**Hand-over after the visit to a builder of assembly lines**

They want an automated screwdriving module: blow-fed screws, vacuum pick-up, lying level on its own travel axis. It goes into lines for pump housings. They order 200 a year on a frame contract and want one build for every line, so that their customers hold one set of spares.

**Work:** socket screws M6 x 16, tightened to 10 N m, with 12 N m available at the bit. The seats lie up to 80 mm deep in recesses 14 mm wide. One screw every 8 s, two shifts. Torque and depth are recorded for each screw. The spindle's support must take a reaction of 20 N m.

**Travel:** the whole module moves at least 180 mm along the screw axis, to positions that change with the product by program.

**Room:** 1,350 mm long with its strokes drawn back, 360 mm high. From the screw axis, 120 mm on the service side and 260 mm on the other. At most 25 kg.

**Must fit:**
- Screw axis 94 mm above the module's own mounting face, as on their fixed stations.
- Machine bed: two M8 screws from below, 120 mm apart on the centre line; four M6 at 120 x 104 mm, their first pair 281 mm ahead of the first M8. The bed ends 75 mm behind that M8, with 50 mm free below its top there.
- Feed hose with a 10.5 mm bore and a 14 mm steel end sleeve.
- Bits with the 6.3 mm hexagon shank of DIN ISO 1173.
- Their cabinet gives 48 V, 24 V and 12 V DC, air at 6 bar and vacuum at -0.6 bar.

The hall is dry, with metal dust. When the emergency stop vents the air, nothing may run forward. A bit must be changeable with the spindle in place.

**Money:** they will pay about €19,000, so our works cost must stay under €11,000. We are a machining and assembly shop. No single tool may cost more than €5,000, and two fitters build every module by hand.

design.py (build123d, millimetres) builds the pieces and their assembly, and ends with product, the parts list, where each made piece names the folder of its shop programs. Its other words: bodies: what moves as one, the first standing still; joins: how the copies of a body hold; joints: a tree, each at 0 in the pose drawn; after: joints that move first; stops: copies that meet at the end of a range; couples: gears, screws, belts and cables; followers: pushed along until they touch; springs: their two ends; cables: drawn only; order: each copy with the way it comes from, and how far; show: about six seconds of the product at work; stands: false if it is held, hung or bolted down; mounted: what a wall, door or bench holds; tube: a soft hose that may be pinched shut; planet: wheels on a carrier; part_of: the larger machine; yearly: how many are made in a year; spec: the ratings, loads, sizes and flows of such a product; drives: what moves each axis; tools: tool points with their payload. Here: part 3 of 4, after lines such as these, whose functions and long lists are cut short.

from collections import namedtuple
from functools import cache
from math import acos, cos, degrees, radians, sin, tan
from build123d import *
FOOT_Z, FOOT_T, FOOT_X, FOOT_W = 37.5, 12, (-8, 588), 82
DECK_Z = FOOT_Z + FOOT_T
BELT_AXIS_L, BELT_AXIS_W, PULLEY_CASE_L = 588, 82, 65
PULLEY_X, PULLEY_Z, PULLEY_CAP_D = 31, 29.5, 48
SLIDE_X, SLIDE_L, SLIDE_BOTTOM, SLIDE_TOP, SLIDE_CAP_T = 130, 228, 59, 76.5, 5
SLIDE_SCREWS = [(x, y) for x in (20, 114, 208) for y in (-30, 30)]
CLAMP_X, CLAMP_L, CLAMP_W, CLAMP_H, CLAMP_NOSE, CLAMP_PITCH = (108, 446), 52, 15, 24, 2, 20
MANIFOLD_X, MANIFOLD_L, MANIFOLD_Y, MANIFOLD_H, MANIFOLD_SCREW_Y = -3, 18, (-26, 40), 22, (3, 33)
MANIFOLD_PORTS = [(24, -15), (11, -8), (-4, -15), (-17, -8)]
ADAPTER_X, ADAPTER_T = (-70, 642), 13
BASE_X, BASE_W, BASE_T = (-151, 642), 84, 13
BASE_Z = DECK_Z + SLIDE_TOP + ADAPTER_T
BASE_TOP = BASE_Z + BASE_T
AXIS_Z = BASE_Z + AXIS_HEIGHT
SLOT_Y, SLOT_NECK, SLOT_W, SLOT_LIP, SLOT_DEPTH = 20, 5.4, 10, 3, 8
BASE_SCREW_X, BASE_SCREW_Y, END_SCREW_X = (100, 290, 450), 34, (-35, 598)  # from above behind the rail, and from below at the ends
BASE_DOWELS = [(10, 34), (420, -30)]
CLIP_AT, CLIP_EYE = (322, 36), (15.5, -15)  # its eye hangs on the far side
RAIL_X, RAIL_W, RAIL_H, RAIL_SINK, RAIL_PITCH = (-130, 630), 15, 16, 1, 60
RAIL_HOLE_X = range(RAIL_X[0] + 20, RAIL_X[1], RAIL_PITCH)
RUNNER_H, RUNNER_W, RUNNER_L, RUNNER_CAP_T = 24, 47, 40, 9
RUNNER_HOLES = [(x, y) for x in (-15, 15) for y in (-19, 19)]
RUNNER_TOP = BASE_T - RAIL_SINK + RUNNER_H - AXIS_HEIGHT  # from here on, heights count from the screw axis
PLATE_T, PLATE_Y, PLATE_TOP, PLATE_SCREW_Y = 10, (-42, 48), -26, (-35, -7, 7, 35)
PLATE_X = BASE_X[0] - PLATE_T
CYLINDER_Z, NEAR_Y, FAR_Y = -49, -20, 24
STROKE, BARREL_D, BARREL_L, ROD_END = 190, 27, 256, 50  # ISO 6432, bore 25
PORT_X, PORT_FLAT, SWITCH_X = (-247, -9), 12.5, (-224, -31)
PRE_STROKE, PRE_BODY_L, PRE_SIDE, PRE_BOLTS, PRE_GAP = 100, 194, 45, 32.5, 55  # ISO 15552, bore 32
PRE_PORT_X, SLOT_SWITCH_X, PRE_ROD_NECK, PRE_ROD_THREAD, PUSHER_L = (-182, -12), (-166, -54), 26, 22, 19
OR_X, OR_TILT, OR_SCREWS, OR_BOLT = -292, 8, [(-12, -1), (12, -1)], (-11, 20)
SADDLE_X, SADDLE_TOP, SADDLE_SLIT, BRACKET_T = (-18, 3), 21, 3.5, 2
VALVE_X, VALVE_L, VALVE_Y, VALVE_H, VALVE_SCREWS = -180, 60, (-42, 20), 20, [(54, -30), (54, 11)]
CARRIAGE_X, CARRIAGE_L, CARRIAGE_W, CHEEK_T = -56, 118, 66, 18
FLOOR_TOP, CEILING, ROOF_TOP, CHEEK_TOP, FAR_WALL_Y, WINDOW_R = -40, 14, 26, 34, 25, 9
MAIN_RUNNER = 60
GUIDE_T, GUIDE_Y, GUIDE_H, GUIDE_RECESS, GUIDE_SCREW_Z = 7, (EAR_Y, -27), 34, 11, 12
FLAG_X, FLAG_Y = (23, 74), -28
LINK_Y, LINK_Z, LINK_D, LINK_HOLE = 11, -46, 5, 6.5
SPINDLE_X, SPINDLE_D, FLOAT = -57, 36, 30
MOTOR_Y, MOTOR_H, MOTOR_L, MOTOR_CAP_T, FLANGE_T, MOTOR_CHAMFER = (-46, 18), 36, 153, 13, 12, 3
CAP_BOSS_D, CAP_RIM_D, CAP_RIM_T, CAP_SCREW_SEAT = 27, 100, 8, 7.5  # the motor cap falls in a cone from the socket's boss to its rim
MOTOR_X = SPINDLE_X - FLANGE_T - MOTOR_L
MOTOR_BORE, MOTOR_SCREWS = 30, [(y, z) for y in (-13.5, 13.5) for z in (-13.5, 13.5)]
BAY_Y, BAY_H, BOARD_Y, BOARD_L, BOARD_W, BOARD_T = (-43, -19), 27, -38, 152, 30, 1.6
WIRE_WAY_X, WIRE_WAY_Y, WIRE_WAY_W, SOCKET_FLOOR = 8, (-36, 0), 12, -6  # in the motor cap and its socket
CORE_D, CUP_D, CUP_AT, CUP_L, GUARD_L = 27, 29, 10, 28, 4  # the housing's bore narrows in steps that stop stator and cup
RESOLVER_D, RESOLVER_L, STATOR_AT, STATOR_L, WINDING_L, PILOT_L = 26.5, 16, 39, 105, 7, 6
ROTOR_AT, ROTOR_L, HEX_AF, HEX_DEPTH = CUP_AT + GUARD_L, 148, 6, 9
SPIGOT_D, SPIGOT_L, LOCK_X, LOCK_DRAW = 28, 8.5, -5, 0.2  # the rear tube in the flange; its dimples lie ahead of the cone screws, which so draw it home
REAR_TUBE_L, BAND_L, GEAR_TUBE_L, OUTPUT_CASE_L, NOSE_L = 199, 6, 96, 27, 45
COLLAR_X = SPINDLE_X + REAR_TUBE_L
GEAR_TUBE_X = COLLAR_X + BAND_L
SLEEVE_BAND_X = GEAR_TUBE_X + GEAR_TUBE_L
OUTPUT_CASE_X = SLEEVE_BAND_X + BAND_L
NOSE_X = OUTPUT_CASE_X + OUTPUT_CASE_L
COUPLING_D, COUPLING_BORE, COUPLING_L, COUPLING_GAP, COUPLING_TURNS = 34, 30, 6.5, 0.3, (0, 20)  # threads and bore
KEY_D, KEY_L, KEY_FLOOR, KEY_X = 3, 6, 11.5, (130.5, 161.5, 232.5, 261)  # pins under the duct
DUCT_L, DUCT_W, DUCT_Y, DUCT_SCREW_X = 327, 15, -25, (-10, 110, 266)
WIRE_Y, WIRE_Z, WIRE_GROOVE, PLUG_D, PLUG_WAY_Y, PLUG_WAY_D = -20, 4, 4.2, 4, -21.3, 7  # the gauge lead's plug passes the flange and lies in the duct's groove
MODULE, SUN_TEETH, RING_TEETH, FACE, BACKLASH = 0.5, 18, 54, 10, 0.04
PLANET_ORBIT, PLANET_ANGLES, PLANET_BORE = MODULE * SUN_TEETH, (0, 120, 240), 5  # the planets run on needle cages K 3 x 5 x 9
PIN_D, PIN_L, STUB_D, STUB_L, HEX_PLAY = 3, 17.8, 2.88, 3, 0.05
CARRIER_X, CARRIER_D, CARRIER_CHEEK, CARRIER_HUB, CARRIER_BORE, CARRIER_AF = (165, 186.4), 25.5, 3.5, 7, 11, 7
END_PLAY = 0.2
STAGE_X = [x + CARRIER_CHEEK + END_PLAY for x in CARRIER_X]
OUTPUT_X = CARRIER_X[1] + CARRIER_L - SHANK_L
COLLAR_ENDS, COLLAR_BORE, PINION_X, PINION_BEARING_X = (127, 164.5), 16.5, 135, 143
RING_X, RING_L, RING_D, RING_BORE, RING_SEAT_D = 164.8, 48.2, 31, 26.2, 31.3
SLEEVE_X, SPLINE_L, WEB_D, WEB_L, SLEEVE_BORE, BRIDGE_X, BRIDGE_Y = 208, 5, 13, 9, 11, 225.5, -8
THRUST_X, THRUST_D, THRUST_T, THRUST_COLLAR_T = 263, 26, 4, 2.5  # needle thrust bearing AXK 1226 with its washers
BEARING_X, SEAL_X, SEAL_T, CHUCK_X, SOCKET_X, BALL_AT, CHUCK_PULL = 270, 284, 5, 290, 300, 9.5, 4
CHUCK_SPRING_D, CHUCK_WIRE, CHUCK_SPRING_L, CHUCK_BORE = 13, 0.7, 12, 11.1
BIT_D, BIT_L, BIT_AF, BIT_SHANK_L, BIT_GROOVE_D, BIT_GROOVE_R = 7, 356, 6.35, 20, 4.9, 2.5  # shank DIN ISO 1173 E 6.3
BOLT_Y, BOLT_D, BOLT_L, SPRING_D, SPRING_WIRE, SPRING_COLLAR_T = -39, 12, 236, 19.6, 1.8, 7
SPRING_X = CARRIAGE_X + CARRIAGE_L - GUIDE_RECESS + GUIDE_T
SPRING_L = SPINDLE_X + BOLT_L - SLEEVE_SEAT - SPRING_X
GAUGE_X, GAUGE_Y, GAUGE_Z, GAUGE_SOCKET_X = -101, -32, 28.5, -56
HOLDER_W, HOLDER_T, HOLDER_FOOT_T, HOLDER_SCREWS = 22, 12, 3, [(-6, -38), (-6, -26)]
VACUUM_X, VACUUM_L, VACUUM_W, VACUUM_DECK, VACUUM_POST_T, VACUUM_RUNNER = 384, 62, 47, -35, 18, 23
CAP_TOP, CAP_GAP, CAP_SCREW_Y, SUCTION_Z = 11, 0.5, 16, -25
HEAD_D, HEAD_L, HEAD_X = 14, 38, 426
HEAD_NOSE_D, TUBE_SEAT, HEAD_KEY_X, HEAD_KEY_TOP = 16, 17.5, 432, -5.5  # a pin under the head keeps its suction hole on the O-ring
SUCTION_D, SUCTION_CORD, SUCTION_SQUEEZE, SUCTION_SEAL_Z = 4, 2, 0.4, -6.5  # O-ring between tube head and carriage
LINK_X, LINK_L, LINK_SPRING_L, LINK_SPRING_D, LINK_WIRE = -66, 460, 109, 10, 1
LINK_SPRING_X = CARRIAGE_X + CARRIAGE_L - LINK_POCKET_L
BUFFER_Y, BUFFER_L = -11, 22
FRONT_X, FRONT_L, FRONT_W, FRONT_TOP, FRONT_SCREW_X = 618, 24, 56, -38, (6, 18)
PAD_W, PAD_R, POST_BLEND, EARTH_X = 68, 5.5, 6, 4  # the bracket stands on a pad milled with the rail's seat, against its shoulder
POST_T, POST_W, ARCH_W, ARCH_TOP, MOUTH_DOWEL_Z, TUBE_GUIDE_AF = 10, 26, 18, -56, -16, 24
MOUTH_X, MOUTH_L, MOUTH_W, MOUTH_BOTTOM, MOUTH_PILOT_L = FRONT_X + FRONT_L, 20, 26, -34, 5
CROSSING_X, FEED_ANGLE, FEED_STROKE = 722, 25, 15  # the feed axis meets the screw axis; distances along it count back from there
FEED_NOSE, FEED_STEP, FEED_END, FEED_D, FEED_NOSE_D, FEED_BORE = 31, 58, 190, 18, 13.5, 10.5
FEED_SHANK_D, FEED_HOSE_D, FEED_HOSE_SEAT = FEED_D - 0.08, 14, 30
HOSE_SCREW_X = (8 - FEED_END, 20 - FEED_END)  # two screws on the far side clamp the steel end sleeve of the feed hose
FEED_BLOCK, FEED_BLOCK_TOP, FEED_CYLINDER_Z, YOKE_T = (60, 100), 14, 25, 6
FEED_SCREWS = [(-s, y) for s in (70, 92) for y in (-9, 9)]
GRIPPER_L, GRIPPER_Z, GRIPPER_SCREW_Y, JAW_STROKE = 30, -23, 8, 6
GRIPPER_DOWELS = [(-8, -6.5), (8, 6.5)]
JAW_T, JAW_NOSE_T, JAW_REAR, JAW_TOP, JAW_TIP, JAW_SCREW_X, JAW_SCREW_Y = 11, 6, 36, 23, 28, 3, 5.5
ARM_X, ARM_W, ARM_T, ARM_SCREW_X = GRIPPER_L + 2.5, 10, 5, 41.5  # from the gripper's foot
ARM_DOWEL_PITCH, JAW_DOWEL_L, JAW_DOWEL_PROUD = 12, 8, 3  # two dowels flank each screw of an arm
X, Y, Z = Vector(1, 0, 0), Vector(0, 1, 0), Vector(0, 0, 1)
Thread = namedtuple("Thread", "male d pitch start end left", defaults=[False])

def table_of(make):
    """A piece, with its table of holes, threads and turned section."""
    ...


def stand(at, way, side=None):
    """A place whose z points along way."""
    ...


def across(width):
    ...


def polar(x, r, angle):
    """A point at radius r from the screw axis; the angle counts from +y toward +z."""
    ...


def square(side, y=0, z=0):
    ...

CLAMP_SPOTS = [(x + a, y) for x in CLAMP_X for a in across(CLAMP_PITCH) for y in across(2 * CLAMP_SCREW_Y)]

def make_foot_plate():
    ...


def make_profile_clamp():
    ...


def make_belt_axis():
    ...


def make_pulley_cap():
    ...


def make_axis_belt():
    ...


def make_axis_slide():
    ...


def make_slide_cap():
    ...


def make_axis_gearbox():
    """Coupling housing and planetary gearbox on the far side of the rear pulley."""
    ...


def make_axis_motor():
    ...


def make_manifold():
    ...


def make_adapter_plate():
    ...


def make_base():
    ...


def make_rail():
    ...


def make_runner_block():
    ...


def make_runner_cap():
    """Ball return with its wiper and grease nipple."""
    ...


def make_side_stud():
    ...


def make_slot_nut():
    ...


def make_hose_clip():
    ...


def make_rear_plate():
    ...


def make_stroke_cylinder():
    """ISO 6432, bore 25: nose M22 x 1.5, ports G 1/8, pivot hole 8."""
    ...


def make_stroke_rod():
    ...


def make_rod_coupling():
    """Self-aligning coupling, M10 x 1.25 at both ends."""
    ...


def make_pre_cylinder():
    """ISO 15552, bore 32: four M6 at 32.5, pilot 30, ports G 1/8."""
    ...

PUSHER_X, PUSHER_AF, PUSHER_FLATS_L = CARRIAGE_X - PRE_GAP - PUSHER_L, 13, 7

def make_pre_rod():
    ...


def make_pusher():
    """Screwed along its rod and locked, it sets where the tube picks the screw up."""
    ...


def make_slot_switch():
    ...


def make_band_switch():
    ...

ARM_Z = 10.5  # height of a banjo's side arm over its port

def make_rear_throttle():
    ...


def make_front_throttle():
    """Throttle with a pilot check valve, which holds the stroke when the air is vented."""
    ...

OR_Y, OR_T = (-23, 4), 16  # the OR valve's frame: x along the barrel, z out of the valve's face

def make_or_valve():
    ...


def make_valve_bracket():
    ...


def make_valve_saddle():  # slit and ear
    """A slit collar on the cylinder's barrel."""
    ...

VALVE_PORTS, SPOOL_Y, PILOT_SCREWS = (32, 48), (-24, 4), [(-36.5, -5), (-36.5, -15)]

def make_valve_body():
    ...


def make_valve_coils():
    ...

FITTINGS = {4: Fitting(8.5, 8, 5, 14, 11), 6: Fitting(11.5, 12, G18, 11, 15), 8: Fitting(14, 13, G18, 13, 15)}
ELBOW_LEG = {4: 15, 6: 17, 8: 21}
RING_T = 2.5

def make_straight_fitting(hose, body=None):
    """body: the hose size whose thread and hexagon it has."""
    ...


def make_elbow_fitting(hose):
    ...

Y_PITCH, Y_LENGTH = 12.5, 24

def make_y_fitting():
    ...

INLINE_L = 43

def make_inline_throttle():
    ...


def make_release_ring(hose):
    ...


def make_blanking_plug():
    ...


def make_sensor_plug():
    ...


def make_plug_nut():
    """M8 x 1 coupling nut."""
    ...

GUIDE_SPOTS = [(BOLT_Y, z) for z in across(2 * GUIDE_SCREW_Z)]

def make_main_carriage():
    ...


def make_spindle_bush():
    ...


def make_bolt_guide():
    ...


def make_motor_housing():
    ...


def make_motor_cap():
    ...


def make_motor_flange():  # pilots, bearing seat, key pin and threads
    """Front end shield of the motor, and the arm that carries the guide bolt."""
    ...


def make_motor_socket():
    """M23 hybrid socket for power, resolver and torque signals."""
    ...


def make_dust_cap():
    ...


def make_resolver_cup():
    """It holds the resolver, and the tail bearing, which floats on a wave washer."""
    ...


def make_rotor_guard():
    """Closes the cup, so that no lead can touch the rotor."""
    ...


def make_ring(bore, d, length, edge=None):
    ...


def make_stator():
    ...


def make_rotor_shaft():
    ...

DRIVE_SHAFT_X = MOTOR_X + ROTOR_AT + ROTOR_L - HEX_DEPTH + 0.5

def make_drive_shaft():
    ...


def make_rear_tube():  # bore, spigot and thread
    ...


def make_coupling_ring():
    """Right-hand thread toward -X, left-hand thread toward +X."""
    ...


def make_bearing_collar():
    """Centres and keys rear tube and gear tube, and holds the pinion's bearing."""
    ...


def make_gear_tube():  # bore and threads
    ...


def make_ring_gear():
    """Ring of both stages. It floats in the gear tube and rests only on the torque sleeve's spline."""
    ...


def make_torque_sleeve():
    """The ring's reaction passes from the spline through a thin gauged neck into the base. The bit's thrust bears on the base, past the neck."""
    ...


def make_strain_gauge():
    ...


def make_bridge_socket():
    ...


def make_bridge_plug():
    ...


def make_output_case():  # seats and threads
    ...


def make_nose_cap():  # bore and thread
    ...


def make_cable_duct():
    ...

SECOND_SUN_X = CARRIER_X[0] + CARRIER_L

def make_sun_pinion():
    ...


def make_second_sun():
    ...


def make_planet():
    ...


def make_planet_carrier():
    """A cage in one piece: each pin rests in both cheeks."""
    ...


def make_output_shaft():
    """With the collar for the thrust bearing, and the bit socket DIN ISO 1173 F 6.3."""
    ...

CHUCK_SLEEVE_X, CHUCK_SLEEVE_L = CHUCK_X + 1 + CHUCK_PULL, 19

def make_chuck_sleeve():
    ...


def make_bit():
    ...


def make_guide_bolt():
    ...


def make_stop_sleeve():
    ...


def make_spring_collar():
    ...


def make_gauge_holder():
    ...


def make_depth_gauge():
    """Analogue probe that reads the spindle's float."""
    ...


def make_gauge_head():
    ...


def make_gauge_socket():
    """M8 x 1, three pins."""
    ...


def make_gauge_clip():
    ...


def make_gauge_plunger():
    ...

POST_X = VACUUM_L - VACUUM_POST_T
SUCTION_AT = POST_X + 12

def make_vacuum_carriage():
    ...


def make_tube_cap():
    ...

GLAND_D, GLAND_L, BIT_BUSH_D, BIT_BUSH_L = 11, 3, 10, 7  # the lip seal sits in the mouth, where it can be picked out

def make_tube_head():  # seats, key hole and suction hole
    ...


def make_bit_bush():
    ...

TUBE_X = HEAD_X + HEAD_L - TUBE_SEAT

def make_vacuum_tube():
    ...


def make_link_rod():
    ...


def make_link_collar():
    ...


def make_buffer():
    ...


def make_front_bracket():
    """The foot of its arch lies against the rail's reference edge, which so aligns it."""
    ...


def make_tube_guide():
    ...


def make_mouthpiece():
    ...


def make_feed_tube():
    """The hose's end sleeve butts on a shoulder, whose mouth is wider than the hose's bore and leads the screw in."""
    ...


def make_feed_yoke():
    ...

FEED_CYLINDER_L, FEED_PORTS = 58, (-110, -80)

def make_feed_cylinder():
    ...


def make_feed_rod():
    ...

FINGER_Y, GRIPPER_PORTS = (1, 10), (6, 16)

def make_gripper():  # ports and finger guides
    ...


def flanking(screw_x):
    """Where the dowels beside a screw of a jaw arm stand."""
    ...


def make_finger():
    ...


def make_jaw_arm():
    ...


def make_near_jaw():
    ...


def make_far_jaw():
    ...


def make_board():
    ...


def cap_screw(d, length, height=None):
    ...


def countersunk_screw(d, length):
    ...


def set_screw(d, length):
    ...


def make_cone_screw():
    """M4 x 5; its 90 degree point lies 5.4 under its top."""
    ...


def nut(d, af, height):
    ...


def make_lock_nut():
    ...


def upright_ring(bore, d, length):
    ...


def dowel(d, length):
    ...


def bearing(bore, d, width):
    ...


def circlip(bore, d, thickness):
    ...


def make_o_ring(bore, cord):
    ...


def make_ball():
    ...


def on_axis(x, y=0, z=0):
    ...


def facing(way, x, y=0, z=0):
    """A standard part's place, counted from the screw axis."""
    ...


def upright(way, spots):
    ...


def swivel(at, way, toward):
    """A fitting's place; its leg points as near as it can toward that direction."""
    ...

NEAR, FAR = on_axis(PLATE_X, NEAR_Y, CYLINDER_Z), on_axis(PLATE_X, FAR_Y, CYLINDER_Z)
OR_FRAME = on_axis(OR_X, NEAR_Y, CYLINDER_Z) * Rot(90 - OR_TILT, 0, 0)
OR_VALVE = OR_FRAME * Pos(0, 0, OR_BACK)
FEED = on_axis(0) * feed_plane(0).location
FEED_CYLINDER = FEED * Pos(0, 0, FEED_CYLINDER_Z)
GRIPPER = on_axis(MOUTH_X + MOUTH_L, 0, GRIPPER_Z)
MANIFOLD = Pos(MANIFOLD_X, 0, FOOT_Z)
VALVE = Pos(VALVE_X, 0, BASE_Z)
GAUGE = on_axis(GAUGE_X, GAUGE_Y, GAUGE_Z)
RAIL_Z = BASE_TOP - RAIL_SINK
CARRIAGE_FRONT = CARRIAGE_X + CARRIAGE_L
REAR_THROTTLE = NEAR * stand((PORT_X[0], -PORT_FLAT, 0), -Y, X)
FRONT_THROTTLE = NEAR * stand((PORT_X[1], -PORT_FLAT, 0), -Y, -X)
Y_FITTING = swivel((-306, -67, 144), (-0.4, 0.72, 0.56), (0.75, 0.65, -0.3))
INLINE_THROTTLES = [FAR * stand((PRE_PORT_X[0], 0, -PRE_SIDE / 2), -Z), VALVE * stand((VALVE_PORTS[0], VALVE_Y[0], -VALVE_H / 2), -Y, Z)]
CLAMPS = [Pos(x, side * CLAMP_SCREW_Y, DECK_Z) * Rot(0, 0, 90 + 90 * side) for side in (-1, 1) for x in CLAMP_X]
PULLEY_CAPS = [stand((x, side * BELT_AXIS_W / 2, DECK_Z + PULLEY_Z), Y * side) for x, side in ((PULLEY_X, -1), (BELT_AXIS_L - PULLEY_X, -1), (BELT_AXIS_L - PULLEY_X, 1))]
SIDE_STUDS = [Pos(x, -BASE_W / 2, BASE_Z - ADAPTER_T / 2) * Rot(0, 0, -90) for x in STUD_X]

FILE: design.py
RUNNERS = [Pos(x, 0, RAIL_Z) for x in (CARRIAGE_X + MAIN_RUNNER, VACUUM_X + VACUUM_RUNNER)]
RUNNER_CAPS = [at * Rot(0, 0, turn) * Pos(RUNNER_L / 2, 0, 0) for at in RUNNERS for turn in (0, 180)]
SPINDLE_BUSHES = [on_axis(CARRIAGE_X), on_axis(CARRIAGE_FRONT) * Rot(0, 180, 0)]
BOLT_GUIDES = [on_axis(CARRIAGE_X + GUIDE_RECESS, BOLT_Y) * Rot(0, 180, 0), on_axis(CARRIAGE_FRONT - GUIDE_RECESS, BOLT_Y)]
BAND_SWITCHES = [NEAR * Pos(x, 0, 0) * Rot(angle, 0, 0) for x, angle in zip(SWITCH_X, (155, 15))]
PLANET_SPOTS = [on_axis(x) * Pos(polar(0, PLANET_ORBIT, a)) for x in STAGE_X for a in PLANET_ANGLES]
MOTOR_BEARING_X = (MOTOR_X + CUP_AT + CUP_L - 5, SPINDLE_X - FLANGE_T - 5, PINION_BEARING_X)
COUPLINGS = [on_axis(x + BAND_L / 2) * Rot(turn, 0, 0) * Rot(0, 0, flip) for x, turn, flip in zip((COLLAR_X, SLEEVE_BAND_X), COUPLING_TURNS, (0, 180))]
BRIDGE = stand((BRIDGE_X, BRIDGE_Y, AXIS_Z + WIRE_Z), -Y, X)
KEY_PINS = [*[facing(Y, x, 0.1 - SPINDLE_D / 2) for x in KEY_X], facing(-Y, SPINDLE_X + LOCK_X, MOTOR_Y[1]), facing(-Z, HEAD_KEY_X, 0, HEAD_KEY_TOP)]
CONE_SCREWS = [facing(Z * side, SPINDLE_X + LOCK_X, 0, side * (SPIGOT_D / 2 - 2 + LOCK_DRAW + 5.4)) for side in (1, -1)]

CLAMP_SCREWS = upright(Z, [(x, y, DECK_Z + CLAMP_H - 5) for x, y in CLAMP_SPOTS])
MANIFOLD_SCREWS = upright(-Z, [(MANIFOLD_X + MANIFOLD_L / 2, y, FOOT_Z - MANIFOLD_H) for y in MANIFOLD_SCREW_Y])
ADAPTER_SCREWS = upright(Z, [(SLIDE_X + x, y, BASE_Z - 6) for x, y in SLIDE_SCREWS])
BASE_PINS = upright(Z, [(x, y, BASE_Z - 10) for x, y in BASE_DOWELS])
BASE_SCREWS = upright(Z, [(x, BASE_SCREW_Y, BASE_TOP - 6) for x in BASE_SCREW_X]) + upright(-Z, [(x, 0, BASE_Z - ADAPTER_T + 6) for x in END_SCREW_X])
RAIL_SCREWS = upright(Z, [(x, 0, RAIL_Z + RAIL_H - 5.3) for x in RAIL_HOLE_X])
PLATE_SCREWS = upright(-X, [(PLATE_X, y, (BASE_Z + RAIL_Z) / 2) for y in PLATE_SCREW_Y])
PRE_SCREWS = [facing(X, BASE_X[0], y, z) for y, z in square(PRE_BOLTS, FAR_Y, CYLINDER_Z)]
VALVE_BOLTS = upright(-Z, [(VALVE_X + x, y, BASE_Z - VALVE_H) for x, y in VALVE_SCREWS])
PILOT_BOLTS = [VALVE * stand((-14, y, z), -X) for y, z in PILOT_SCREWS]
OR_WASHERS = [OR_VALVE * Pos(x, y, OR_T) for x, y in OR_SCREWS]
CARRIAGE_SCREWS = [facing(Z, CARRIAGE_X + MAIN_RUNNER + x, y, FLOOR_TOP) for x, y in RUNNER_HOLES]
VACUUM_SCREWS = [facing(Z, VACUUM_X + VACUUM_RUNNER + x, y, VACUUM_DECK) for x, y in RUNNER_HOLES]
GUIDE_SCREWS = [at * stand((GUIDE_T, 0, z), X) * Pos(0, 0, -0.05) for at in BOLT_GUIDES for _, z in GUIDE_SPOTS]
FLAGS = [facing(-Z, CARRIAGE_X + x, FLAG_Y, RUNNER_TOP + 7) for x in FLAG_X]
MOTOR_CAP_SCREWS = [facing(-X, MOTOR_X - MOTOR_CAP_T + CAP_SCREW_SEAT, y, z) for y, z in MOTOR_SCREWS]
FLANGE_SCREWS = [facing(X, SPINDLE_X - 3.5, y, z) for y, z in MOTOR_SCREWS]
DUCT_SCREWS = [facing(-Y, x, DUCT_Y + 0.05) for x in DUCT_SCREW_X]
HOLDER_BOLTS = [facing(Z, SPINDLE_X + x, y, MOTOR_H / 2 + HOLDER_FOOT_T) for x, y in HOLDER_SCREWS]
TUBE_CAP_SCREWS = [facing(Z, VACUUM_X + POST_X + VACUUM_POST_T / 2, y, CAP_TOP - 4.5) for y in across(2 * CAP_SCREW_Y)]
FRONT_SCREWS = [facing(Z, FRONT_X + x, y, FRONT_TOP) for x in FRONT_SCREW_X for y in across(2 * SLOT_Y)]
GRIPPER_SCREWS = [facing(-X, MOUTH_X + 6, y, GRIPPER_Z) for y in across(2 * GRIPPER_SCREW_Y)]
FEED_BOLTS = [FEED_CYLINDER * Pos(x, y, FEED_CYLINDER_Z - FEED_BLOCK_TOP - 6.5) for x, y in FEED_SCREWS]
HOSE_SCREWS = [FEED * stand((x, FEED_HOSE_D / 2 + 3, 0), Y) for x in HOSE_SCREW_X]
JAW_SCREWS = [facing(-Z, CROSSING_X + JAW_SCREW_X, y, GRIPPER_Z) for y in across(2 * JAW_SCREW_Y)]
ARM_SCREWS = [GRIPPER * stand((ARM_SCREW_X, y, -ARM_T), -Z) for y in across(2 * JAW_SCREW_Y)]
JAW_DOWELS = [at for y in across(2 * JAW_SCREW_Y) for at in (*[GRIPPER * stand((x, y, ARM_T), -Z) for x in flanking(ARM_SCREW_X)],
                                                             *[facing(Z, CROSSING_X + x, y, GRIPPER_Z) for x in flanking(JAW_SCREW_X)])]
JAW_DOWELS += [GRIPPER * stand((JAW_DOWEL_PROUD, y, z), -X) for y, z in GRIPPER_DOWELS]

STRAIGHT_4 = [MANIFOLD * stand((0, y, z), -X) for y, z in MANIFOLD_PORTS] + [VALVE * stand((x, VALVE_Y[1], -VALVE_H / 2), Y) for x in (10, 22, 34, 46)] + [GRIPPER * stand((x, 17.5, 0), Y, Z) for x in GRIPPER_PORTS]
STRAIGHT_6 = [MANIFOLD * stand((MANIFOLD_L / 2, MANIFOLD_Y[1], -MANIFOLD_H / 2), Y), REAR_THROTTLE * stand((20, 0, ARM_Z), X, Y),
              *[OR_VALVE * stand((x, OR_Y[0], OR_T / 2), -Y, X) for x in across(26)]]
ELBOW_4 = [MANIFOLD * stand((MANIFOLD_L / 2, -14, -MANIFOLD_H), -Z, -X), FRONT_THROTTLE * swivel((48, 0, ARM_Z), X, (0, 0.6, 1)),
           *[FEED_CYLINDER * swivel((x, MOUTH_W / 2, -1), Y, (-0.5, 0, -1)) for x in FEED_PORTS]]
OR_OUTLET = OR_VALVE * stand((0, OR_Y[1], OR_T / 2), Y, X)
ELBOW_6 = [FRONT_THROTTLE * swivel((17, 0, ARM_Z + 8), Z, (0.3, 1, 0)), FAR * swivel((PRE_PORT_X[1], 0, -PRE_SIDE / 2), -Z, Y)]
ELBOW_8 = [VALVE * swivel((VALVE_PORTS[1], VALVE_Y[0], -VALVE_H / 2), -Y, (1, 0, 0.4)), on_axis(VACUUM_X + POST_X, 0, SUCTION_Z) * swivel((0, 0, 0), -X, (0, -1, 0.9))]


def mouths(hose, straight=(), elbows=()):
    size = FITTINGS[hose]
    return [at * Pos(0, 0, size.length) for at in straight] + [at * stand((ELBOW_LEG[hose], 0, size.knee), X) for at in elbows]


RINGS_4, RINGS_8 = mouths(4, STRAIGHT_4, ELBOW_4) + mouths(6, [OR_OUTLET]), mouths(8, elbows=ELBOW_8)
RINGS_6 = [*mouths(6, STRAIGHT_6, ELBOW_6), *[at * Pos(0, 0, INLINE_L) for at in INLINE_THROTTLES], *[Y_FITTING * Pos(x, 0, 0) for x in across(Y_PITCH)], Y_FITTING * stand(Z * -Y_LENGTH, -Z)]
PLUGS = [stand(at, way) for at, way in (((-390, -10, 160), (0.2, -0.68, -0.7)), ((-128, -35, 188), (0.05, -0.87, -0.48)), ((-216, 25, 121), (0, 0, -1)),
                                        ((674, -30, 84), (-0.48, 0, -0.88)), ((694, 10, 102), (-0.7, 0, -0.7)), ((-263, -30, 4.75), (0.73, -0.68, 0)))]

if __name__ == "__main__":
    clamp, pulley_cap, side_stud, runner, slot_nut = make_profile_clamp(), make_pulley_cap(), make_side_stud(), make_runner_block(), make_slot_nut()
    bush, bolt_guide, planet, carrier, finger, jaw_arm = make_spindle_bush(), make_bolt_guide(), make_planet(), make_planet_carrier(), make_finger(), make_jaw_arm()
    slide_cap, runner_cap, coupling_ring, cone_screw = make_slide_cap(), make_runner_cap(), make_coupling_ring(), make_cone_screw()
    band_switch, slot_switch, plug, plug_nut, foil = make_band_switch(), make_slot_switch(), make_sensor_plug(), make_plug_nut(), make_strain_gauge()
    fitting, throttle = {d: make_straight_fitting(d) for d in (4, 6)}, make_inline_throttle()
    elbow, release = ({d: make(d) for d in FITTINGS} for make in (make_elbow_fitting, make_release_ring))
    assembly = Compound(children=[
        Pos(0, 0, FOOT_Z) * make_foot_plate(),  # Foot plate-1
        Pos(0, 0, DECK_Z) * make_belt_axis(),  # Belt axis-1
        Pos(0, 0, DECK_Z) * make_axis_belt(),  # Axis belt-1
        Pos(SLIDE_X, 0, DECK_Z) * make_axis_slide(),  # Axis slide-1
        *[Pos(SLIDE_X + x, 0, DECK_Z) * slide_cap for x in (0, SLIDE_L - SLIDE_CAP_T)],  # Slide cap
        *[at * pulley_cap for at in PULLEY_CAPS],  # Pulley cap
        Pos(PULLEY_X, BELT_AXIS_W / 2, DECK_Z + PULLEY_Z) * make_axis_gearbox(),  # Axis gearbox-1
        Pos(PULLEY_X, BELT_AXIS_W / 2 + 99, DECK_Z + PULLEY_Z) * make_axis_motor(),  # Axis motor-1
        *[at * clamp for at in CLAMPS],  # Profile clamp
        *[at * cap_screw(5, 30) for at in CLAMP_SCREWS],  # Clamp screw
        MANIFOLD * make_manifold(),  # Manifold-1
        *[at * cap_screw(4, 30) for at in MANIFOLD_SCREWS],  # Manifold screw
        MANIFOLD * stand((MANIFOLD_L / 2, MANIFOLD_Y[0], -MANIFOLD_H / 2), -Y) * make_blanking_plug(),  # Blanking plug-1
        Pos(0, 0, BASE_Z - ADAPTER_T) * make_adapter_plate(),  # Adapter plate-1
        *[at * cap_screw(5, 16) for at in ADAPTER_SCREWS],  # Adapter screw
        *[at * side_stud for at in SIDE_STUDS],  # Side stud
        *[at * dowel(4, 20) for at in BASE_PINS],  # Base dowel
        Pos(0, 0, BASE_Z) * make_base(),  # Base-1
        *[at * cap_screw(5, 16) for at in BASE_SCREWS],  # Base screw
        Pos(0, 0, RAIL_Z) * make_rail(),  # Rail-1
        *[at * cap_screw(4, 20) for at in RAIL_SCREWS],  # Rail screw
        *[at * runner for at in RUNNERS],  # Runner block
        *[at * runner_cap for at in RUNNER_CAPS],  # Runner cap
        Pos(*CLIP_AT, BASE_TOP) * make_hose_clip(),  # Hose clip-1
        Pos(*CLIP_AT, BASE_TOP + 3) * cap_screw(4, 12),  # Clip screw-1
        on_axis(PLATE_X) * make_rear_plate(),  # Rear plate-1
        *[at * cap_screw(5, 20) for at in PLATE_SCREWS],  # Plate screw
        NEAR * make_stroke_cylinder(),  # Stroke cylinder-1
        NEAR * make_stroke_rod(),  # Stroke rod-1
        NEAR * stand(X * PLATE_T, X, Z) * nut(22, 32, 10),  # Cylinder nut-1
        NEAR * stand(X * (ROD_END - 19), X) * nut(10, 16, 5),  # Rod nut-1
        NEAR * Pos(ROD_END - 14, 0, 0) * make_rod_coupling(),  # Rod coupling-1
        facing(-X, CARRIAGE_X, NEAR_Y, CYLINDER_Z) * nut(10, 16, 5),  # Coupling nut-1
        *[at * band_switch for at in BAND_SWITCHES],  # Band switch
        REAR_THROTTLE * make_rear_throttle(),  # Rear throttle-1
        FRONT_THROTTLE * make_front_throttle(),  # Front throttle-1
        OR_FRAME * make_valve_saddle(),  # Valve saddle-1
        OR_FRAME * Pos(0, 0, SADDLE_TOP) * make_valve_bracket(),  # Valve bracket-1
        OR_VALVE * make_or_valve(),  # OR valve-1
        *[at * upright_ring(4.3, 9, 0.8) for at in OR_WASHERS],  # Valve washer
        *[at * Pos(0, 0, 0.8) * cap_screw(4, 25) for at in OR_WASHERS],  # OR valve screw
        OR_FRAME * stand((*OR_SCREWS[1], SADDLE_TOP), -Z) * nut(4, 7, 3.2),  # OR valve nut-1
        OR_VALVE * Pos(*OR_BOLT, 0) * upright_ring(4.3, 7, 5),  # Saddle spacer-1
        OR_VALVE * Pos(*OR_BOLT, 5) * cap_screw(4, 35),  # Saddle screw-1
        FAR * make_pre_cylinder(),  # Pre-stroke cylinder-1
        FAR * make_pre_rod(),  # Pre-stroke rod-1
        *[FAR * stand((x, -17, 0), -Y, X) * slot_switch for x in SLOT_SWITCH_X],  # Slot switch
        *[at * cap_screw(6, 20) for at in PRE_SCREWS],  # Cylinder screw
        on_axis(PUSHER_X, FAR_Y, CYLINDER_Z) * make_pusher(),  # Pusher-1
        facing(-X, PUSHER_X, FAR_Y, CYLINDER_Z) * nut(10, 16, 5),  # Rod nut-2
        VALVE * make_valve_body(),  # Valve block-1
        VALVE * make_valve_coils(),  # Valve coils-1
        *[at * cap_screw(3, 20) for at in PILOT_BOLTS],  # Pilot screw
        *[at * cap_screw(4, 30) for at in VALVE_BOLTS],  # Valve screw
        on_axis(CARRIAGE_X) * make_main_carriage(),  # Main carriage-1
        *[at * cap_screw(5, 25) for at in CARRIAGE_SCREWS],  # Carriage screw
        *[at * bush for at in SPINDLE_BUSHES],  # Spindle bush
        *[at * bolt_guide for at in BOLT_GUIDES],  # Bolt guide
        *[at * countersunk_screw(3, 12) for at in GUIDE_SCREWS],  # Guide screw
        *[at * dowel(4, 16) for at in FLAGS],  # Switch pin

        on_axis(MOTOR_X) * make_motor_housing(),  # Motor housing-1
        on_axis(MOTOR_X - MOTOR_CAP_T) * make_motor_cap(),  # Motor cap-1
        *[at * cap_screw(3, 12) for at in MOTOR_CAP_SCREWS],  # Motor cap screw
        on_axis(MOTOR_X - MOTOR_CAP_T) * make_motor_socket(),  # Motor socket-1
        on_axis(MOTOR_X - MOTOR_CAP_T - 36) * make_dust_cap(),  # Dust cap-1
        on_axis(SPINDLE_X) * make_motor_flange(),  # Motor flange-1
        *[at * cap_screw(3, 16) for at in FLANGE_SCREWS],  # Flange screw
        on_axis(MOTOR_X + CUP_AT) * make_resolver_cup(),  # Resolver cup-1
        on_axis(MOTOR_X + CUP_AT) * make_rotor_guard(),  # Rotor guard-1
        facing(X, MOTOR_BEARING_X[0] - 1) * upright_ring(12.6, 14.8, 1),  # Wave washer-1
        on_axis(MOTOR_X + ROTOR_AT) * make_ring(14, RESOLVER_D, RESOLVER_L),  # Resolver stator-1
        on_axis(MOTOR_X + ROTOR_AT) * make_ring(5.04, 12, RESOLVER_L - 0.5),  # Resolver rotor-1
        on_axis(MOTOR_X + STATOR_AT) * make_stator(),  # Motor stator-1
        on_axis(MOTOR_X + STATOR_AT + WINDING_L) * make_ring(12.04, 18.5, STATOR_L - 2 * WINDING_L),  # Motor rotor-1
        on_axis(MOTOR_X + ROTOR_AT) * make_rotor_shaft(),  # Rotor shaft-1
        facing(X, MOTOR_BEARING_X[0]) * bearing(6, 15, 5)[0],  # Tail bearing inner-1
        facing(X, MOTOR_BEARING_X[0]) * bearing(6, 15, 5)[1],  # Tail bearing outer-1
        *[facing(X, x) * bearing(10, 19, 5)[0] for x in MOTOR_BEARING_X[1:]],  # Rotor bearing inner
        *[facing(X, x) * bearing(10, 19, 5)[1] for x in MOTOR_BEARING_X[1:]],  # Rotor bearing outer
        stand((MOTOR_X + 0.5, BOARD_Y - BOARD_T / 2, AXIS_Z), Y, X) * make_board(),  # Torque board-1
        on_axis(DRIVE_SHAFT_X) * make_drive_shaft(),  # Drive shaft-1
        on_axis(SPINDLE_X) * make_rear_tube(),  # Rear tube-1
        *[at * cone_screw for at in CONE_SCREWS],  # Cone screw
        *[at * dowel(KEY_D, KEY_L) for at in KEY_PINS],  # Key pin
        *[at * coupling_ring for at in COUPLINGS],  # Coupling ring
        on_axis(COLLAR_X) * make_bearing_collar(),  # Bearing collar-1
        facing(X, PINION_BEARING_X - 1) * circlip(16.2, 19.6, 1),  # Bore circlip-1
        on_axis(GEAR_TUBE_X) * make_gear_tube(),  # Gear tube-1
        on_axis(RING_X) * make_ring_gear(),  # Ring gear-1
        on_axis(SLEEVE_X) * make_torque_sleeve(),  # Torque sleeve-1
        *[on_axis(SLEEVE_X + SPLINE_L + 1.5) * Rot(a, 0, 0) * foil for a in (0, 180)],  # Strain gauge
        BRIDGE * make_bridge_socket(),  # Bridge socket-1
        BRIDGE * make_bridge_plug(),  # Bridge plug-1
        on_axis(PINION_X) * make_sun_pinion(),  # Sun pinion-1
        *[at * Rot(180 / SUN_TEETH, 0, 0) * planet for at in PLANET_SPOTS],  # Planet
        *[at * stand(X * 0.5, X) * upright_ring(PIN_D, PLANET_BORE - 0.04, FACE - 1) for at in PLANET_SPOTS],  # Needle cage
        *[at * stand(X * -(CARRIER_CHEEK + END_PLAY), X) * dowel(PIN_D, PIN_L) for at in PLANET_SPOTS],  # Planet pin
        *[on_axis(x) * carrier for x in CARRIER_X],  # Planet carrier
        on_axis(SECOND_SUN_X) * make_second_sun(),  # Second sun-1
        on_axis(OUTPUT_X) * make_output_shaft(),  # Output shaft-1
        on_axis(OUTPUT_CASE_X) * make_output_case(),  # Output case-1
        facing(X, THRUST_X) * upright_ring(12.2, THRUST_D, 1),  # Thrust washer-1
        facing(X, THRUST_X + 1) * upright_ring(12, THRUST_D, THRUST_T - 1),  # Thrust bearing-1
        *[facing(X, x) * bearing(12, 24, 6)[0] for x in (BEARING_X, BEARING_X + 6)],  # Output bearing inner
        *[facing(X, x) * bearing(12, 24, 6)[1] for x in (BEARING_X, BEARING_X + 6)],  # Output bearing outer
        facing(X, BEARING_X + 12) * upright_ring(20.6, 23.7, 1),  # Output wave washer-1
        facing(X, SEAL_X) * upright_ring(12, 24, SEAL_T),  # Lip seal-1
        facing(X, CHUCK_X) * upright_ring(11.1, 17, 1),  # Chuck washer-1
        facing(X, CHUCK_X + 1) * upright_ring(CHUCK_SPRING_D - 2 * CHUCK_WIRE, CHUCK_SPRING_D, CHUCK_SPRING_L),  # Chuck spring-1
        on_axis(CHUCK_SLEEVE_X) * make_chuck_sleeve(),  # Chuck sleeve-1
        on_axis(SOCKET_X + BALL_AT, 0, 4) * make_ball(),  # Chuck ball-1
        facing(X, SOCKET_X + 14) * circlip(10.5, 15, 1),  # Chuck circlip-1
        on_axis(SOCKET_X) * make_bit(),  # Bit-1
        on_axis(NOSE_X) * make_nose_cap(),  # Nose cap-1
        on_axis(SPINDLE_X) * make_cable_duct(),  # Cable duct-1
        *[at * countersunk_screw(2.5, 10) for at in DUCT_SCREWS],  # Duct screw
        on_axis(SPINDLE_X, BOLT_Y) * make_guide_bolt(),  # Guide bolt-1
        facing(X, SPINDLE_X, BOLT_Y) * upright_ring(BOLT_D - 0.3, 23, CARRIAGE_X + GUIDE_RECESS - GUIDE_T - SPINDLE_X),  # Return buffer-1
        facing(X, SPRING_X, BOLT_Y) * upright_ring(SPRING_D - 2 * SPRING_WIRE, SPRING_D, SPRING_L),  # End-load spring-1
        on_axis(SPRING_X + FLOAT, BOLT_Y) * make_stop_sleeve(),  # Stop sleeve-1
        on_axis(SPRING_X + SPRING_L, BOLT_Y) * make_spring_collar(),  # Spring collar-1
        facing(X, SPINDLE_X + BOLT_L + SPRING_COLLAR_T, BOLT_Y) * make_lock_nut(),  # Bolt nut-1
        on_axis(GAUGE_X, GAUGE_Y, MOTOR_H / 2) * make_gauge_holder(),  # Gauge holder-1
        *[at * cap_screw(3, 8) for at in HOLDER_BOLTS],  # Holder screw
        GAUGE * make_depth_gauge(),  # Depth gauge-1
        GAUGE * make_gauge_head(),  # Gauge head-1
        GAUGE * Pos(GAUGE_SOCKET_X, 0, 9) * make_gauge_socket(),  # Gauge socket-1
        GAUGE * Pos(-23, 0, 0) * make_gauge_clip(),  # Gauge clip-1
        GAUGE * make_gauge_plunger(),  # Gauge plunger-1
        GAUGE * stand((HOLDER_T / 2, 10, 0), Y) * set_screw(3, 5),  # Gauge set screw-1
        on_axis(VACUUM_X) * make_vacuum_carriage(),  # Vacuum carriage-1
        *[at * cap_screw(5, 30) for at in VACUUM_SCREWS],  # Vacuum carriage screw
        on_axis(VACUUM_X + POST_X) * make_tube_cap(),  # Tube cap-1
        *[at * cap_screw(4, 16) for at in TUBE_CAP_SCREWS],  # Tube cap screw
        on_axis(HEAD_X) * make_tube_head(),  # Tube head-1
        on_axis(HEAD_X + GLAND_L) * make_bit_bush(),  # Bit bush-1
        facing(X, HEAD_X) * upright_ring(BIT_D - 0.06, GLAND_D + 0.1, GLAND_L),  # Bit seal-1
        on_axis(VACUUM_X + SUCTION_AT, 0, SUCTION_SEAL_Z) * make_o_ring(SUCTION_D, SUCTION_CORD),  # Suction seal-1
        on_axis(TUBE_X) * make_vacuum_tube(),  # Vacuum tube-1
        on_axis(VACUUM_X + VACUUM_L, BUFFER_Y, LINK_Z) * make_buffer(),  # Buffer-1
        on_axis(LINK_X, LINK_Y, LINK_Z) * make_link_rod(),  # Link rod-1
        *[facing(-X, x, LINK_Y, LINK_Z) * nut(5, 8, 4.7) for x in (CARRIAGE_X, CARRIAGE_X - 4.7, VACUUM_X)],  # Link nut
        facing(X, LINK_SPRING_X, LINK_Y, LINK_Z) * upright_ring(LINK_SPRING_D - 2 * LINK_WIRE, LINK_SPRING_D, LINK_SPRING_L),  # Link spring-1
        on_axis(LINK_SPRING_X + LINK_SPRING_L, LINK_Y, LINK_Z) * make_link_collar(),  # Link collar-1
        facing(Z, LINK_SPRING_X + LINK_SPRING_L + 3.5, LINK_Y, LINK_Z + 6.5) * set_screw(3, 4),  # Collar set screw-1
        *[Pos(FRONT_X, y, BASE_TOP - SLOT_LIP) * slot_nut for y in across(2 * SLOT_Y)],  # Slot nut
        on_axis(FRONT_X) * make_front_bracket(),  # Front bracket-1
        *[at * cap_screw(5, 50) for at in FRONT_SCREWS],  # Bracket screw
        facing(-X, FRONT_X, BUFFER_Y, LINK_Z) * cap_screw(8, 12, 5),  # Stop screw-1
        facing(Z, FRONT_X + EARTH_X, 0, FRONT_TOP) * cap_screw(4, 8),  # Earth screw-1
        on_axis(MOUTH_X - POST_T) * make_tube_guide(),  # Tube guide-1
        facing(X, MOUTH_X - 8, 0, MOUTH_DOWEL_Z) * dowel(4, 14),  # Mouthpiece dowel-1
        on_axis(MOUTH_X) * make_mouthpiece(),  # Mouthpiece-1
        FEED * make_feed_tube(),  # Feed tube-1
        *[at * set_screw(3, 3) for at in HOSE_SCREWS],  # Hose set screw
        FEED * Pos(-FEED_STEP, 0, 0) * make_feed_yoke(),  # Feed yoke-1
        FEED * stand((YOKE_T / 2 - FEED_STEP, 0.025 - FEED_NOSE_D / 2 - 5, 0), -Y) * cap_screw(3, 5),  # Yoke set screw-1
        FEED_CYLINDER * stand(X * (YOKE_T - FEED_STEP - 0.05), X) * countersunk_screw(3, 12),  # Yoke screw-1
        FEED_CYLINDER * make_feed_cylinder(),  # Feed cylinder-1
        FEED_CYLINDER * make_feed_rod(),  # Feed rod-1
        *[at * cap_screw(3, 20) for at in FEED_BOLTS],  # Feed cylinder screw
        GRIPPER * make_gripper(),  # Gripper-1
        *[at * cap_screw(3, 20) for at in GRIPPER_SCREWS],  # Gripper screw
        *[GRIPPER * Pos(0, y, 0) * finger for y in across(2 * JAW_SCREW_Y)],  # Gripper finger
        *[GRIPPER * Pos(0, y, ARM_T / 2) * jaw_arm for y in across(2 * JAW_SCREW_Y)],  # Jaw arm
        *[at * dowel(KEY_D, JAW_DOWEL_L) for at in JAW_DOWELS],  # Jaw dowel
        *[at * cap_screw(4, 10) for at in ARM_SCREWS],  # Arm screw
        on_axis(CROSSING_X) * make_near_jaw(),  # Near jaw-1
        on_axis(CROSSING_X) * make_far_jaw(),  # Far jaw-1
        *[at * cap_screw(4, 10) for at in JAW_SCREWS],  # Jaw screw
        *[at * fitting[4] for at in STRAIGHT_4],  # Fitting 4
        *[at * fitting[6] for at in STRAIGHT_6],  # Fitting 6
        OR_OUTLET * make_straight_fitting(4, 6),  # Pilot fitting 4-1
        *[at * elbow[4] for at in ELBOW_4],  # Elbow 4
        *[at * elbow[6] for at in ELBOW_6],  # Elbow 6
        *[at * elbow[8] for at in ELBOW_8],  # Elbow 8
        *[at * throttle for at in INLINE_THROTTLES],  # Inline throttle 6
        Y_FITTING * make_y_fitting(),  # Y fitting-1
        *[at * release[4] for at in RINGS_4],  # Release ring 4
        *[at * release[6] for at in RINGS_6],  # Release ring 6
        *[at * release[8] for at in RINGS_8],  # Release ring 8
        *[at * plug for at in PLUGS],  # Sensor plug
        *[at * plug_nut for at in PLUGS],  # Plug nut
    ])

# ---------------------------------------------------------------- product
def threads(make, *sizes):
    return [{"male": t.male, "d": t.d, "pitch": t.pitch, "from": tuple(t.start), "to": tuple(t.end)} for t in table_of(lambda: make(*sizes))[1] if isinstance(t, Thread)]


def made(name, material, finish, make=None):
    return {name: {"folder": name.lower().replace(" ", "_").replace("-", "_"), "material": material, "finish": finish, **({"threads": threads(make)} if make else {})}}


def bought(name, what, finish=None, grams=None, make=None, *sizes, **words):
    given = {"finish": finish, "grams": grams, "threads": make and threads(make, *sizes)}
    return {name: {"bought": what, **{k: v for k, v in given.items() if v}, **words}}


def copies(name, count):
    return [f"{name}-{k}" for k in (range(1, count + 1) if isinstance(count, int) else count)]


def firsts(*names):
    return [f"{name}-1" for name in names]


def put(what, way, travel=30, **words):
    """One step of assembly; a name without a number is the piece's first copy."""
    what = [n if n[0] == "@" or n.rpartition("-")[2].isdigit() else f"{n}-1" for n in ([what] if isinstance(what, str) else what)]
    return {"put": what, "from": tuple(way), "travel": travel, **words} if way else {"put": what}


def group(name, *steps):
    return {"group": name, "steps": list(steps)}


def outward(place):
    return Plane(place).z_dir


def drive_in(name, places, travel=40):
    return put(copies(name, len(places)), outward(places[0]), travel)


# Each push-in fitting: its copy, its release ring, its place
FITTED = [(f"{kind} {hose}-{k + 1}", f"Release ring {hose}-{first + k + 1}", at)
          for kind, hose, first, places in (("Fitting", 4, 0, STRAIGHT_4), ("Elbow", 4, len(STRAIGHT_4), ELBOW_4), ("Pilot fitting", 4, len(RINGS_4) - 1, [OR_OUTLET]),
                                            ("Fitting", 6, 0, STRAIGHT_6), ("Elbow", 6, len(STRAIGHT_6), ELBOW_6), ("Elbow", 8, 0, ELBOW_8), ("Inline throttle", 6, len(STRAIGHT_6 + ELBOW_6), INLINE_THROTTLES))
          for k, at in enumerate(places)]
Y_PARTS = ["Y fitting-1", *copies("Release ring 6", range(len(RINGS_6) - 2, len(RINGS_6) + 1))]


def fittings(*names):
    return [part for body, release_ring, _ in FITTED if body in names for part in (body, release_ring)]


def screw_in(*names):
    return [put([body, release_ring], outward(at), 8) for body, release_ring, at in FITTED if body in names]


def cage(planets):
    """Each planet goes in through its window, and then the pins."""
    return [*[put(f"@planet {k}", polar(0, 1, angle), 15) for k, angle in zip(planets, PLANET_ANGLES)], put(copies("Planet pin", planets), -X)]


def plugs(*numbers):
    return [*copies("Sensor plug", numbers), *copies("Plug nut", numbers)]


def high(x, y=0, z=0):
    return x, y, AXIS_Z + z


def end(body, place, z=0, way=1):
    """Where a hose or lead leaves a fitting (way 1) or enters it (way -1)."""
    return [body, tuple((place * Pos(0, 0, z)).position), tuple(outward(place) * way)]


def lead(d, finish, body, *points):
    """A cable through points on one body; a list is a point with its own body and direction."""
    spots = [Vector(p[1] if isinstance(p, list) else p) for p in points]
    heading = lambda k: tuple((spots[min(k + 1, len(spots) - 1)] - spots[max(k - 1, 0)]).normalized())
    return {"d": d, "finish": finish, "through": [p if isinstance(p, list) else [body, p, heading(k)] for k, p in enumerate(points)]}


def straight(body, at, way=X):
    return [body, at, tuple(way)]


def far_side_hose(k, finish, *front):
    """From port k of the valve block along the far side of the base, through the clip, to the mouthpiece."""
    y, z = CLIP_AT[1] + CLIP_EYE[0] + (2.2 if k < 2 else -2.2), BASE_TOP + CLIP_EYE[1] + (2.2 if k % 2 else -2.2)
    ring, turn = RINGS_4[len(MANIFOLD_PORTS) + k], 30 - 5 * k
    return lead(4, finish, "module", end("module", ring, RING_T), straight("module", tuple(ring.position + (turn, turn + RING_T, 0))),
                *[straight("module", (x, y, z)) for x in (0, CLIP_AT[0], 450)], *front)


def into_socket(z):
    """From the board bay through the housing's slit and the motor cap to the socket's contacts."""
    return (straight("spindle", high(MOTOR_X + 3, -16, z), Y), straight("spindle", high(MOTOR_X + 3, -11, z), Y),
            straight("spindle", high(MOTOR_X - 5, -3, z), -X), straight("spindle", high(MOTOR_X - MOTOR_CAP_T + SOCKET_FLOOR, -3, z), -X))


def phase_lead(z):
    """From the stator's winding to the socket."""
    return lead(1.8, BLACK, "spindle", straight("spindle", high(MOTOR_X + STATOR_AT + 3, -13.8, z), -Y), straight("spindle", high(MOTOR_X + STATOR_AT - 7, -24, z), -X),
                straight("spindle", high(MOTOR_X + 11, -24, z), -X), *into_socket(z))


def gauge_wire(side):
    """From the upper (1) or lower (-1) strain gauge round the sleeve's neck to the bridge socket; it is bonded down."""
    x = SLEEVE_X + SPLINE_L + WEB_L / 2
    way = [polar(x, WEB_D / 2 + 0.5, angle) for angle in ((112, 130) if side > 0 else (248, 220, 195))]
    return lead(0.6, BLACK, "spindle", *[high(*at) for at in way], straight("spindle", high(BRIDGE_X - 3, BRIDGE_Y - 1.5, WIRE_Z + side), X))


ALU, EXTRUDED, STAINLESS, MILD = "aluminium 6061-T6", "aluminium 6063-T6", "stainless steel 303", "free-cutting steel 11SMnPb30"
CASE, ALLOY, BRONZE, GREEN = "case-hardening steel 16MnCr5", "alloy steel 42CrMo4", "phosphor bronze", "#2f5a36 paint"
TEMPERED = "#9a8268 steel"
BELT_UNIT = "toothed-belt actuator Festo EGC-80-200-TB-KF-GV with gearbox 3:1 and servo motor 48 V, 0.7 N m rated, 2 N m peak, multi-turn encoder, spring-applied brake 24 V, 1 N m, at most 30 mm long"
STROKE_UNIT = "air cylinder ISO 6432, bore 25, stroke 190, magnetic piston, end cushions"
PRE_UNIT = "air cylinder ISO 15552, bore 32, stroke 100, with two reed switches 24 V"
FEED_UNIT = "compact air cylinder, bore 12, stroke 15, with two reed switches 24 V"
GRIPPER_UNIT = "parallel gripper with air cylinder, 6 mm and 30 N a finger, two reed switches 24 V"
VALVE_UNIT = "valve block, two 5/2 solenoid valves 24 V 1.3 W"
GAUGE_UNIT = "analogue displacement probe with a free core, 30 mm, 24 V, 0 to 10 V"
MOTOR_UNIT = "frameless brushless motor 30 x 105, samarium-cobalt rotor, 48 V, 0.85 N m peak at 23 A, 12000 rpm"
RESOLVER_UNIT = "frameless resolver, size 11"
PLUG_UNIT = "sensor plug M8, three pins"
RUNNER_UNIT = "runner block, size 15, accuracy class H, flanged, with wipers"
THRUST_UNIT = "needle thrust bearing AXK 1226 with two washers AS 1226"
BLUE, BLACK, HOSE, CABLE = "#2b8fe0 plastic", "black plastic", "#2f8f72 plastic", "black rubber"
SWITCH_LEADS = [[(-305, -1, 180)], [(-226, -1, 190), (-244, -3, 199), (-266, -3, 191), (-284, -1, 166), (-303, 0, 160)]]
SCREWS = {"Clamp screw": "M5x30", "Manifold screw": "M4x30", "Adapter screw": "M5x16", "Base screw": "M5x16", "Rail screw": "M4x20", "Clip screw": "M4x12", "Plate screw": "M5x20",
          "OR valve screw": "M4x25", "Saddle screw": "M4x35", "Pilot screw": "M3x20", "Cylinder screw": "M6x20", "Valve screw": "M4x30", "Carriage screw": "M5x25", "Motor cap screw": "M3x12",
          "Flange screw": "M3x16", "Holder screw": "M3x8", "Vacuum carriage screw": "M5x30", "Tube cap screw": "M4x16", "Bracket screw": "M5x50", "Feed cylinder screw": "M3x20",
          "Gripper screw": "M3x20", "Jaw screw": "M4x10", "Arm screw": "M4x10", "Yoke set screw": "M3x5", "Earth screw": "M4x8"}
STANDARD = {**{name: f"ISO4762 {size}" for name, size in SCREWS.items()},
            "Guide screw": "ISO10642 M3x12", "Yoke screw": "ISO10642 M3x12", "Duct screw": "ISO10642 M2.5x10", "Gauge set screw": "ISO4026 M3x5", "Hose set screw": "ISO4026 M3x3",
            "Key pin": "ISO2338 3x6", "Jaw dowel": "ISO2338 3x8",
            "Collar set screw": "ISO4026 M3x4", "Base dowel": "ISO2338 4x20", "Switch pin": "ISO2338 4x16", "Mouthpiece dowel": "ISO2338 4x14", "Rod nut": "ISO4035 M10x1.25",
            "Coupling nut": "ISO4035 M10x1.25", "OR valve nut": "ISO4032 M4", "Link nut": "ISO4032 M5", "Bolt nut": "ISO7040 M8", "Valve washer": "ISO7089 M4", "Chuck ball": "BALL 3",
            "Tail bearing inner": "BEARING 696", "Tail bearing outer": "BEARING 696", "Rotor bearing inner": "BEARING 6800", "Rotor bearing outer": "BEARING 6800",
            "Output bearing inner": "BEARING 6901", "Output bearing outer": "BEARING 6901"}
one_thread = lambda male, d, pitch, length: [{"male": male, "d": d, "pitch": pitch, "from": (0, 0, 0), "to": (0, 0, length)}]
JAWS_OPEN = {"near jaw": JAW_STROKE, "far jaw": JAW_STROKE}
PICK_UP = PRE_STROKE - PRE_GAP
PLANETS = range(1, len(PLANET_SPOTS) + 1)

product = {
    "name": "Screwdriving module with vacuum pick-up on a belt axis",
    "yearly": 200,
    "pieces": {
        **made("Foot plate", ALU, "aluminium"), **made("Profile clamp", ALU, "aluminium"), **made("Adapter plate", ALU, "aluminium"),
        **made("Base", EXTRUDED, "aluminium"), **made("Side stud", STAINLESS, "stainless steel", make_side_stud), **made("Rear plate", ALU, "aluminium"),
        **made("Pusher", MILD, "blackened steel"), **made("Valve saddle", ALU, "#1c1c1e paint"), **made("Valve bracket", "stainless steel 304", "stainless steel"),
        **made("Main carriage", ALU, GREEN), **made("Spindle bush", BRONZE, "bronze"), **made("Bolt guide", BRONZE, "bronze"),
        **made("Motor housing", EXTRUDED, "#1c1c1e paint"), **made("Motor cap", ALU, "aluminium"), **made("Motor flange", STAINLESS, "stainless steel"), **made("Rotor guard", "acetal (POM)", "white plastic"),
        **made("Resolver cup", ALU, "aluminium"), **made("Rotor shaft", ALLOY, "steel"), **made("Drive shaft", "steel C45", "steel"), **made("Torque board", "FR4", "green"),
        **made("Rear tube", STAINLESS, "stainless steel", make_rear_tube), **made("Coupling ring", ALLOY, TEMPERED, make_coupling_ring), **made("Bearing collar", ALLOY, "steel"),
        **made("Gear tube", STAINLESS, "stainless steel", make_gear_tube), **made("Ring gear", CASE, "steel"), **made("Torque sleeve", ALLOY, "steel"),
        **made("Sun pinion", CASE, "steel"), **made("Planet", CASE, "steel"), **made("Second sun", CASE, "steel"), **made("Planet carrier", ALLOY, "steel"),
        **made("Output shaft", ALLOY, "steel"), **made("Output case", STAINLESS, "stainless steel", make_output_case), **made("Nose cap", STAINLESS, "stainless steel", make_nose_cap),
        **made("Chuck sleeve", ALLOY, "blackened steel"), **made("Chuck spring", "spring steel", "steel"), **made("Bit", "tool steel O1", "steel"),
        **made("Cable duct", EXTRUDED, "aluminium"), **made("Guide bolt", "hardened shaft steel", "steel", make_guide_bolt), **made("End-load spring", "spring steel", "blackened steel"),
        **made("Stop sleeve", "stainless steel 304", "stainless steel"), **made("Spring collar", MILD, "blackened steel"), **made("Gauge holder", ALU, "aluminium"),
        **made("Vacuum carriage", ALU, GREEN, make_vacuum_carriage), **made("Tube cap", ALU, GREEN), **made("Tube head", STAINLESS, "stainless steel"), **made("Bit bush", BRONZE, "bronze"),
        **made("Vacuum tube", "stainless steel 420", "stainless steel"), **made("Link rod", STAINLESS, "stainless steel", make_link_rod),
        **made("Link spring", "spring steel", "blackened steel"), **made("Link collar", MILD, "blackened steel"),
        **made("Front bracket", ALU, GREEN), **made("Tube guide", ALLOY, "blackened steel", make_tube_guide), **made("Mouthpiece", "steel C45", "blackened steel", make_mouthpiece),
        **made("Feed tube", ALLOY, "blackened steel"), **made("Feed yoke", "steel C45", "blackened steel"),
        **made("Near jaw", "tool steel O1", "blackened steel"), **made("Far jaw", "tool steel O1", "blackened steel"), **made("Jaw arm", "steel C45", "blackened steel"),
        **{name: {"bought": what, **({"finish": "zinc steel"} if name.endswith(("screw", "nut")) else {})} for name, what in STANDARD.items()},
        **bought("Belt axis", BELT_UNIT, "aluminium", 4100), **bought("Axis belt", BELT_UNIT, "black rubber", 120), **bought("Axis slide", BELT_UNIT, "aluminium", 884, make_axis_slide),
        **bought("Slide cap", BELT_UNIT, BLACK, 8), **bought("Runner cap", RUNNER_UNIT, BLACK, 8, make_runner_cap),
        **bought("Planet pin", "needle roller DIN 5402 3 x 17.8, 60 HRC", "steel", 1, material="bearing steel 100Cr6"), **bought("Needle cage", "needle roller cage K 3 x 5 x 9", "steel", 0.4),
        **bought("Thrust washer", THRUST_UNIT, "steel", 3), **bought("Thrust bearing", THRUST_UNIT, "steel", 6),
        **bought("Wave washer", "wave washer for a bearing seat of 15, 1.8 high when free, 15 N at 1", "steel", 0.2),
        **bought("Output wave washer", "wave washer for a bearing seat of 24, 2.2 high when free, 50 N at 1", "steel", 0.4),
        **bought("Cone screw", "set screw with cone point ISO 4027 M4 x 5", "blackened steel", threads=one_thread(True, 4, 0.7, -3.4)),
        **bought("Bridge socket", "keyed miniature socket, four pins", BLACK, 0.3), **bought("Bridge plug", "keyed miniature plug, four pins, on a lead with a JST GH plug", BLACK, 0.4),
        **bought("Pulley cap", "cover cap 48", BLACK, material="PA6"), **bought("Axis gearbox", BELT_UNIT, "aluminium", 750), **bought("Axis motor", BELT_UNIT, "black paint", 1400),
        **bought("Manifold", "air distributor, G 1/8 to five M5", "#1d4f96 paint", 65, make_manifold), **bought("Blanking plug", "blanking plug G 1/8", "zinc steel", 7, make_blanking_plug),
        **bought("Rail", "ball guide rail, size 15, accuracy class H, 760 long", "steel", 1080), **bought("Runner block", RUNNER_UNIT, "#4d4034 paint", 184, make_runner_block),
        **bought("Slot nut", "slot nut with two M5", "zinc steel", 5, make_slot_nut), **bought("Hose clip", "hose clip 14", "zinc steel", 4),
        **bought("Stroke cylinder", STROKE_UNIT, "stainless steel", 330, make_stroke_cylinder), **bought("Stroke rod", STROKE_UNIT, "chrome", 190, make_stroke_rod),
        **bought("Cylinder nut", "cylinder nut M22 x 1.5", "zinc steel", 30, threads=one_thread(False, 22, 1.5, 10)),
        **bought("Rod coupling", "self-aligning rod coupling M10 x 1.25", "stainless steel", 130, make_rod_coupling),
        **bought("Pre-stroke cylinder", PRE_UNIT, "aluminium", 560, make_pre_cylinder), **bought("Pre-stroke rod", PRE_UNIT, "chrome", 200, make_pre_rod), **bought("Slot switch", PRE_UNIT, BLACK, 3),
        **bought("Band switch", "reed switch 24 V with its clip for a 27 barrel", BLACK, 12),
        **bought("Rear throttle", "one-way throttle G 1/8", "zinc steel", 35, make_rear_throttle), **bought("Front throttle", "throttle with pilot check valve G 1/8", "zinc steel", 55, make_front_throttle),
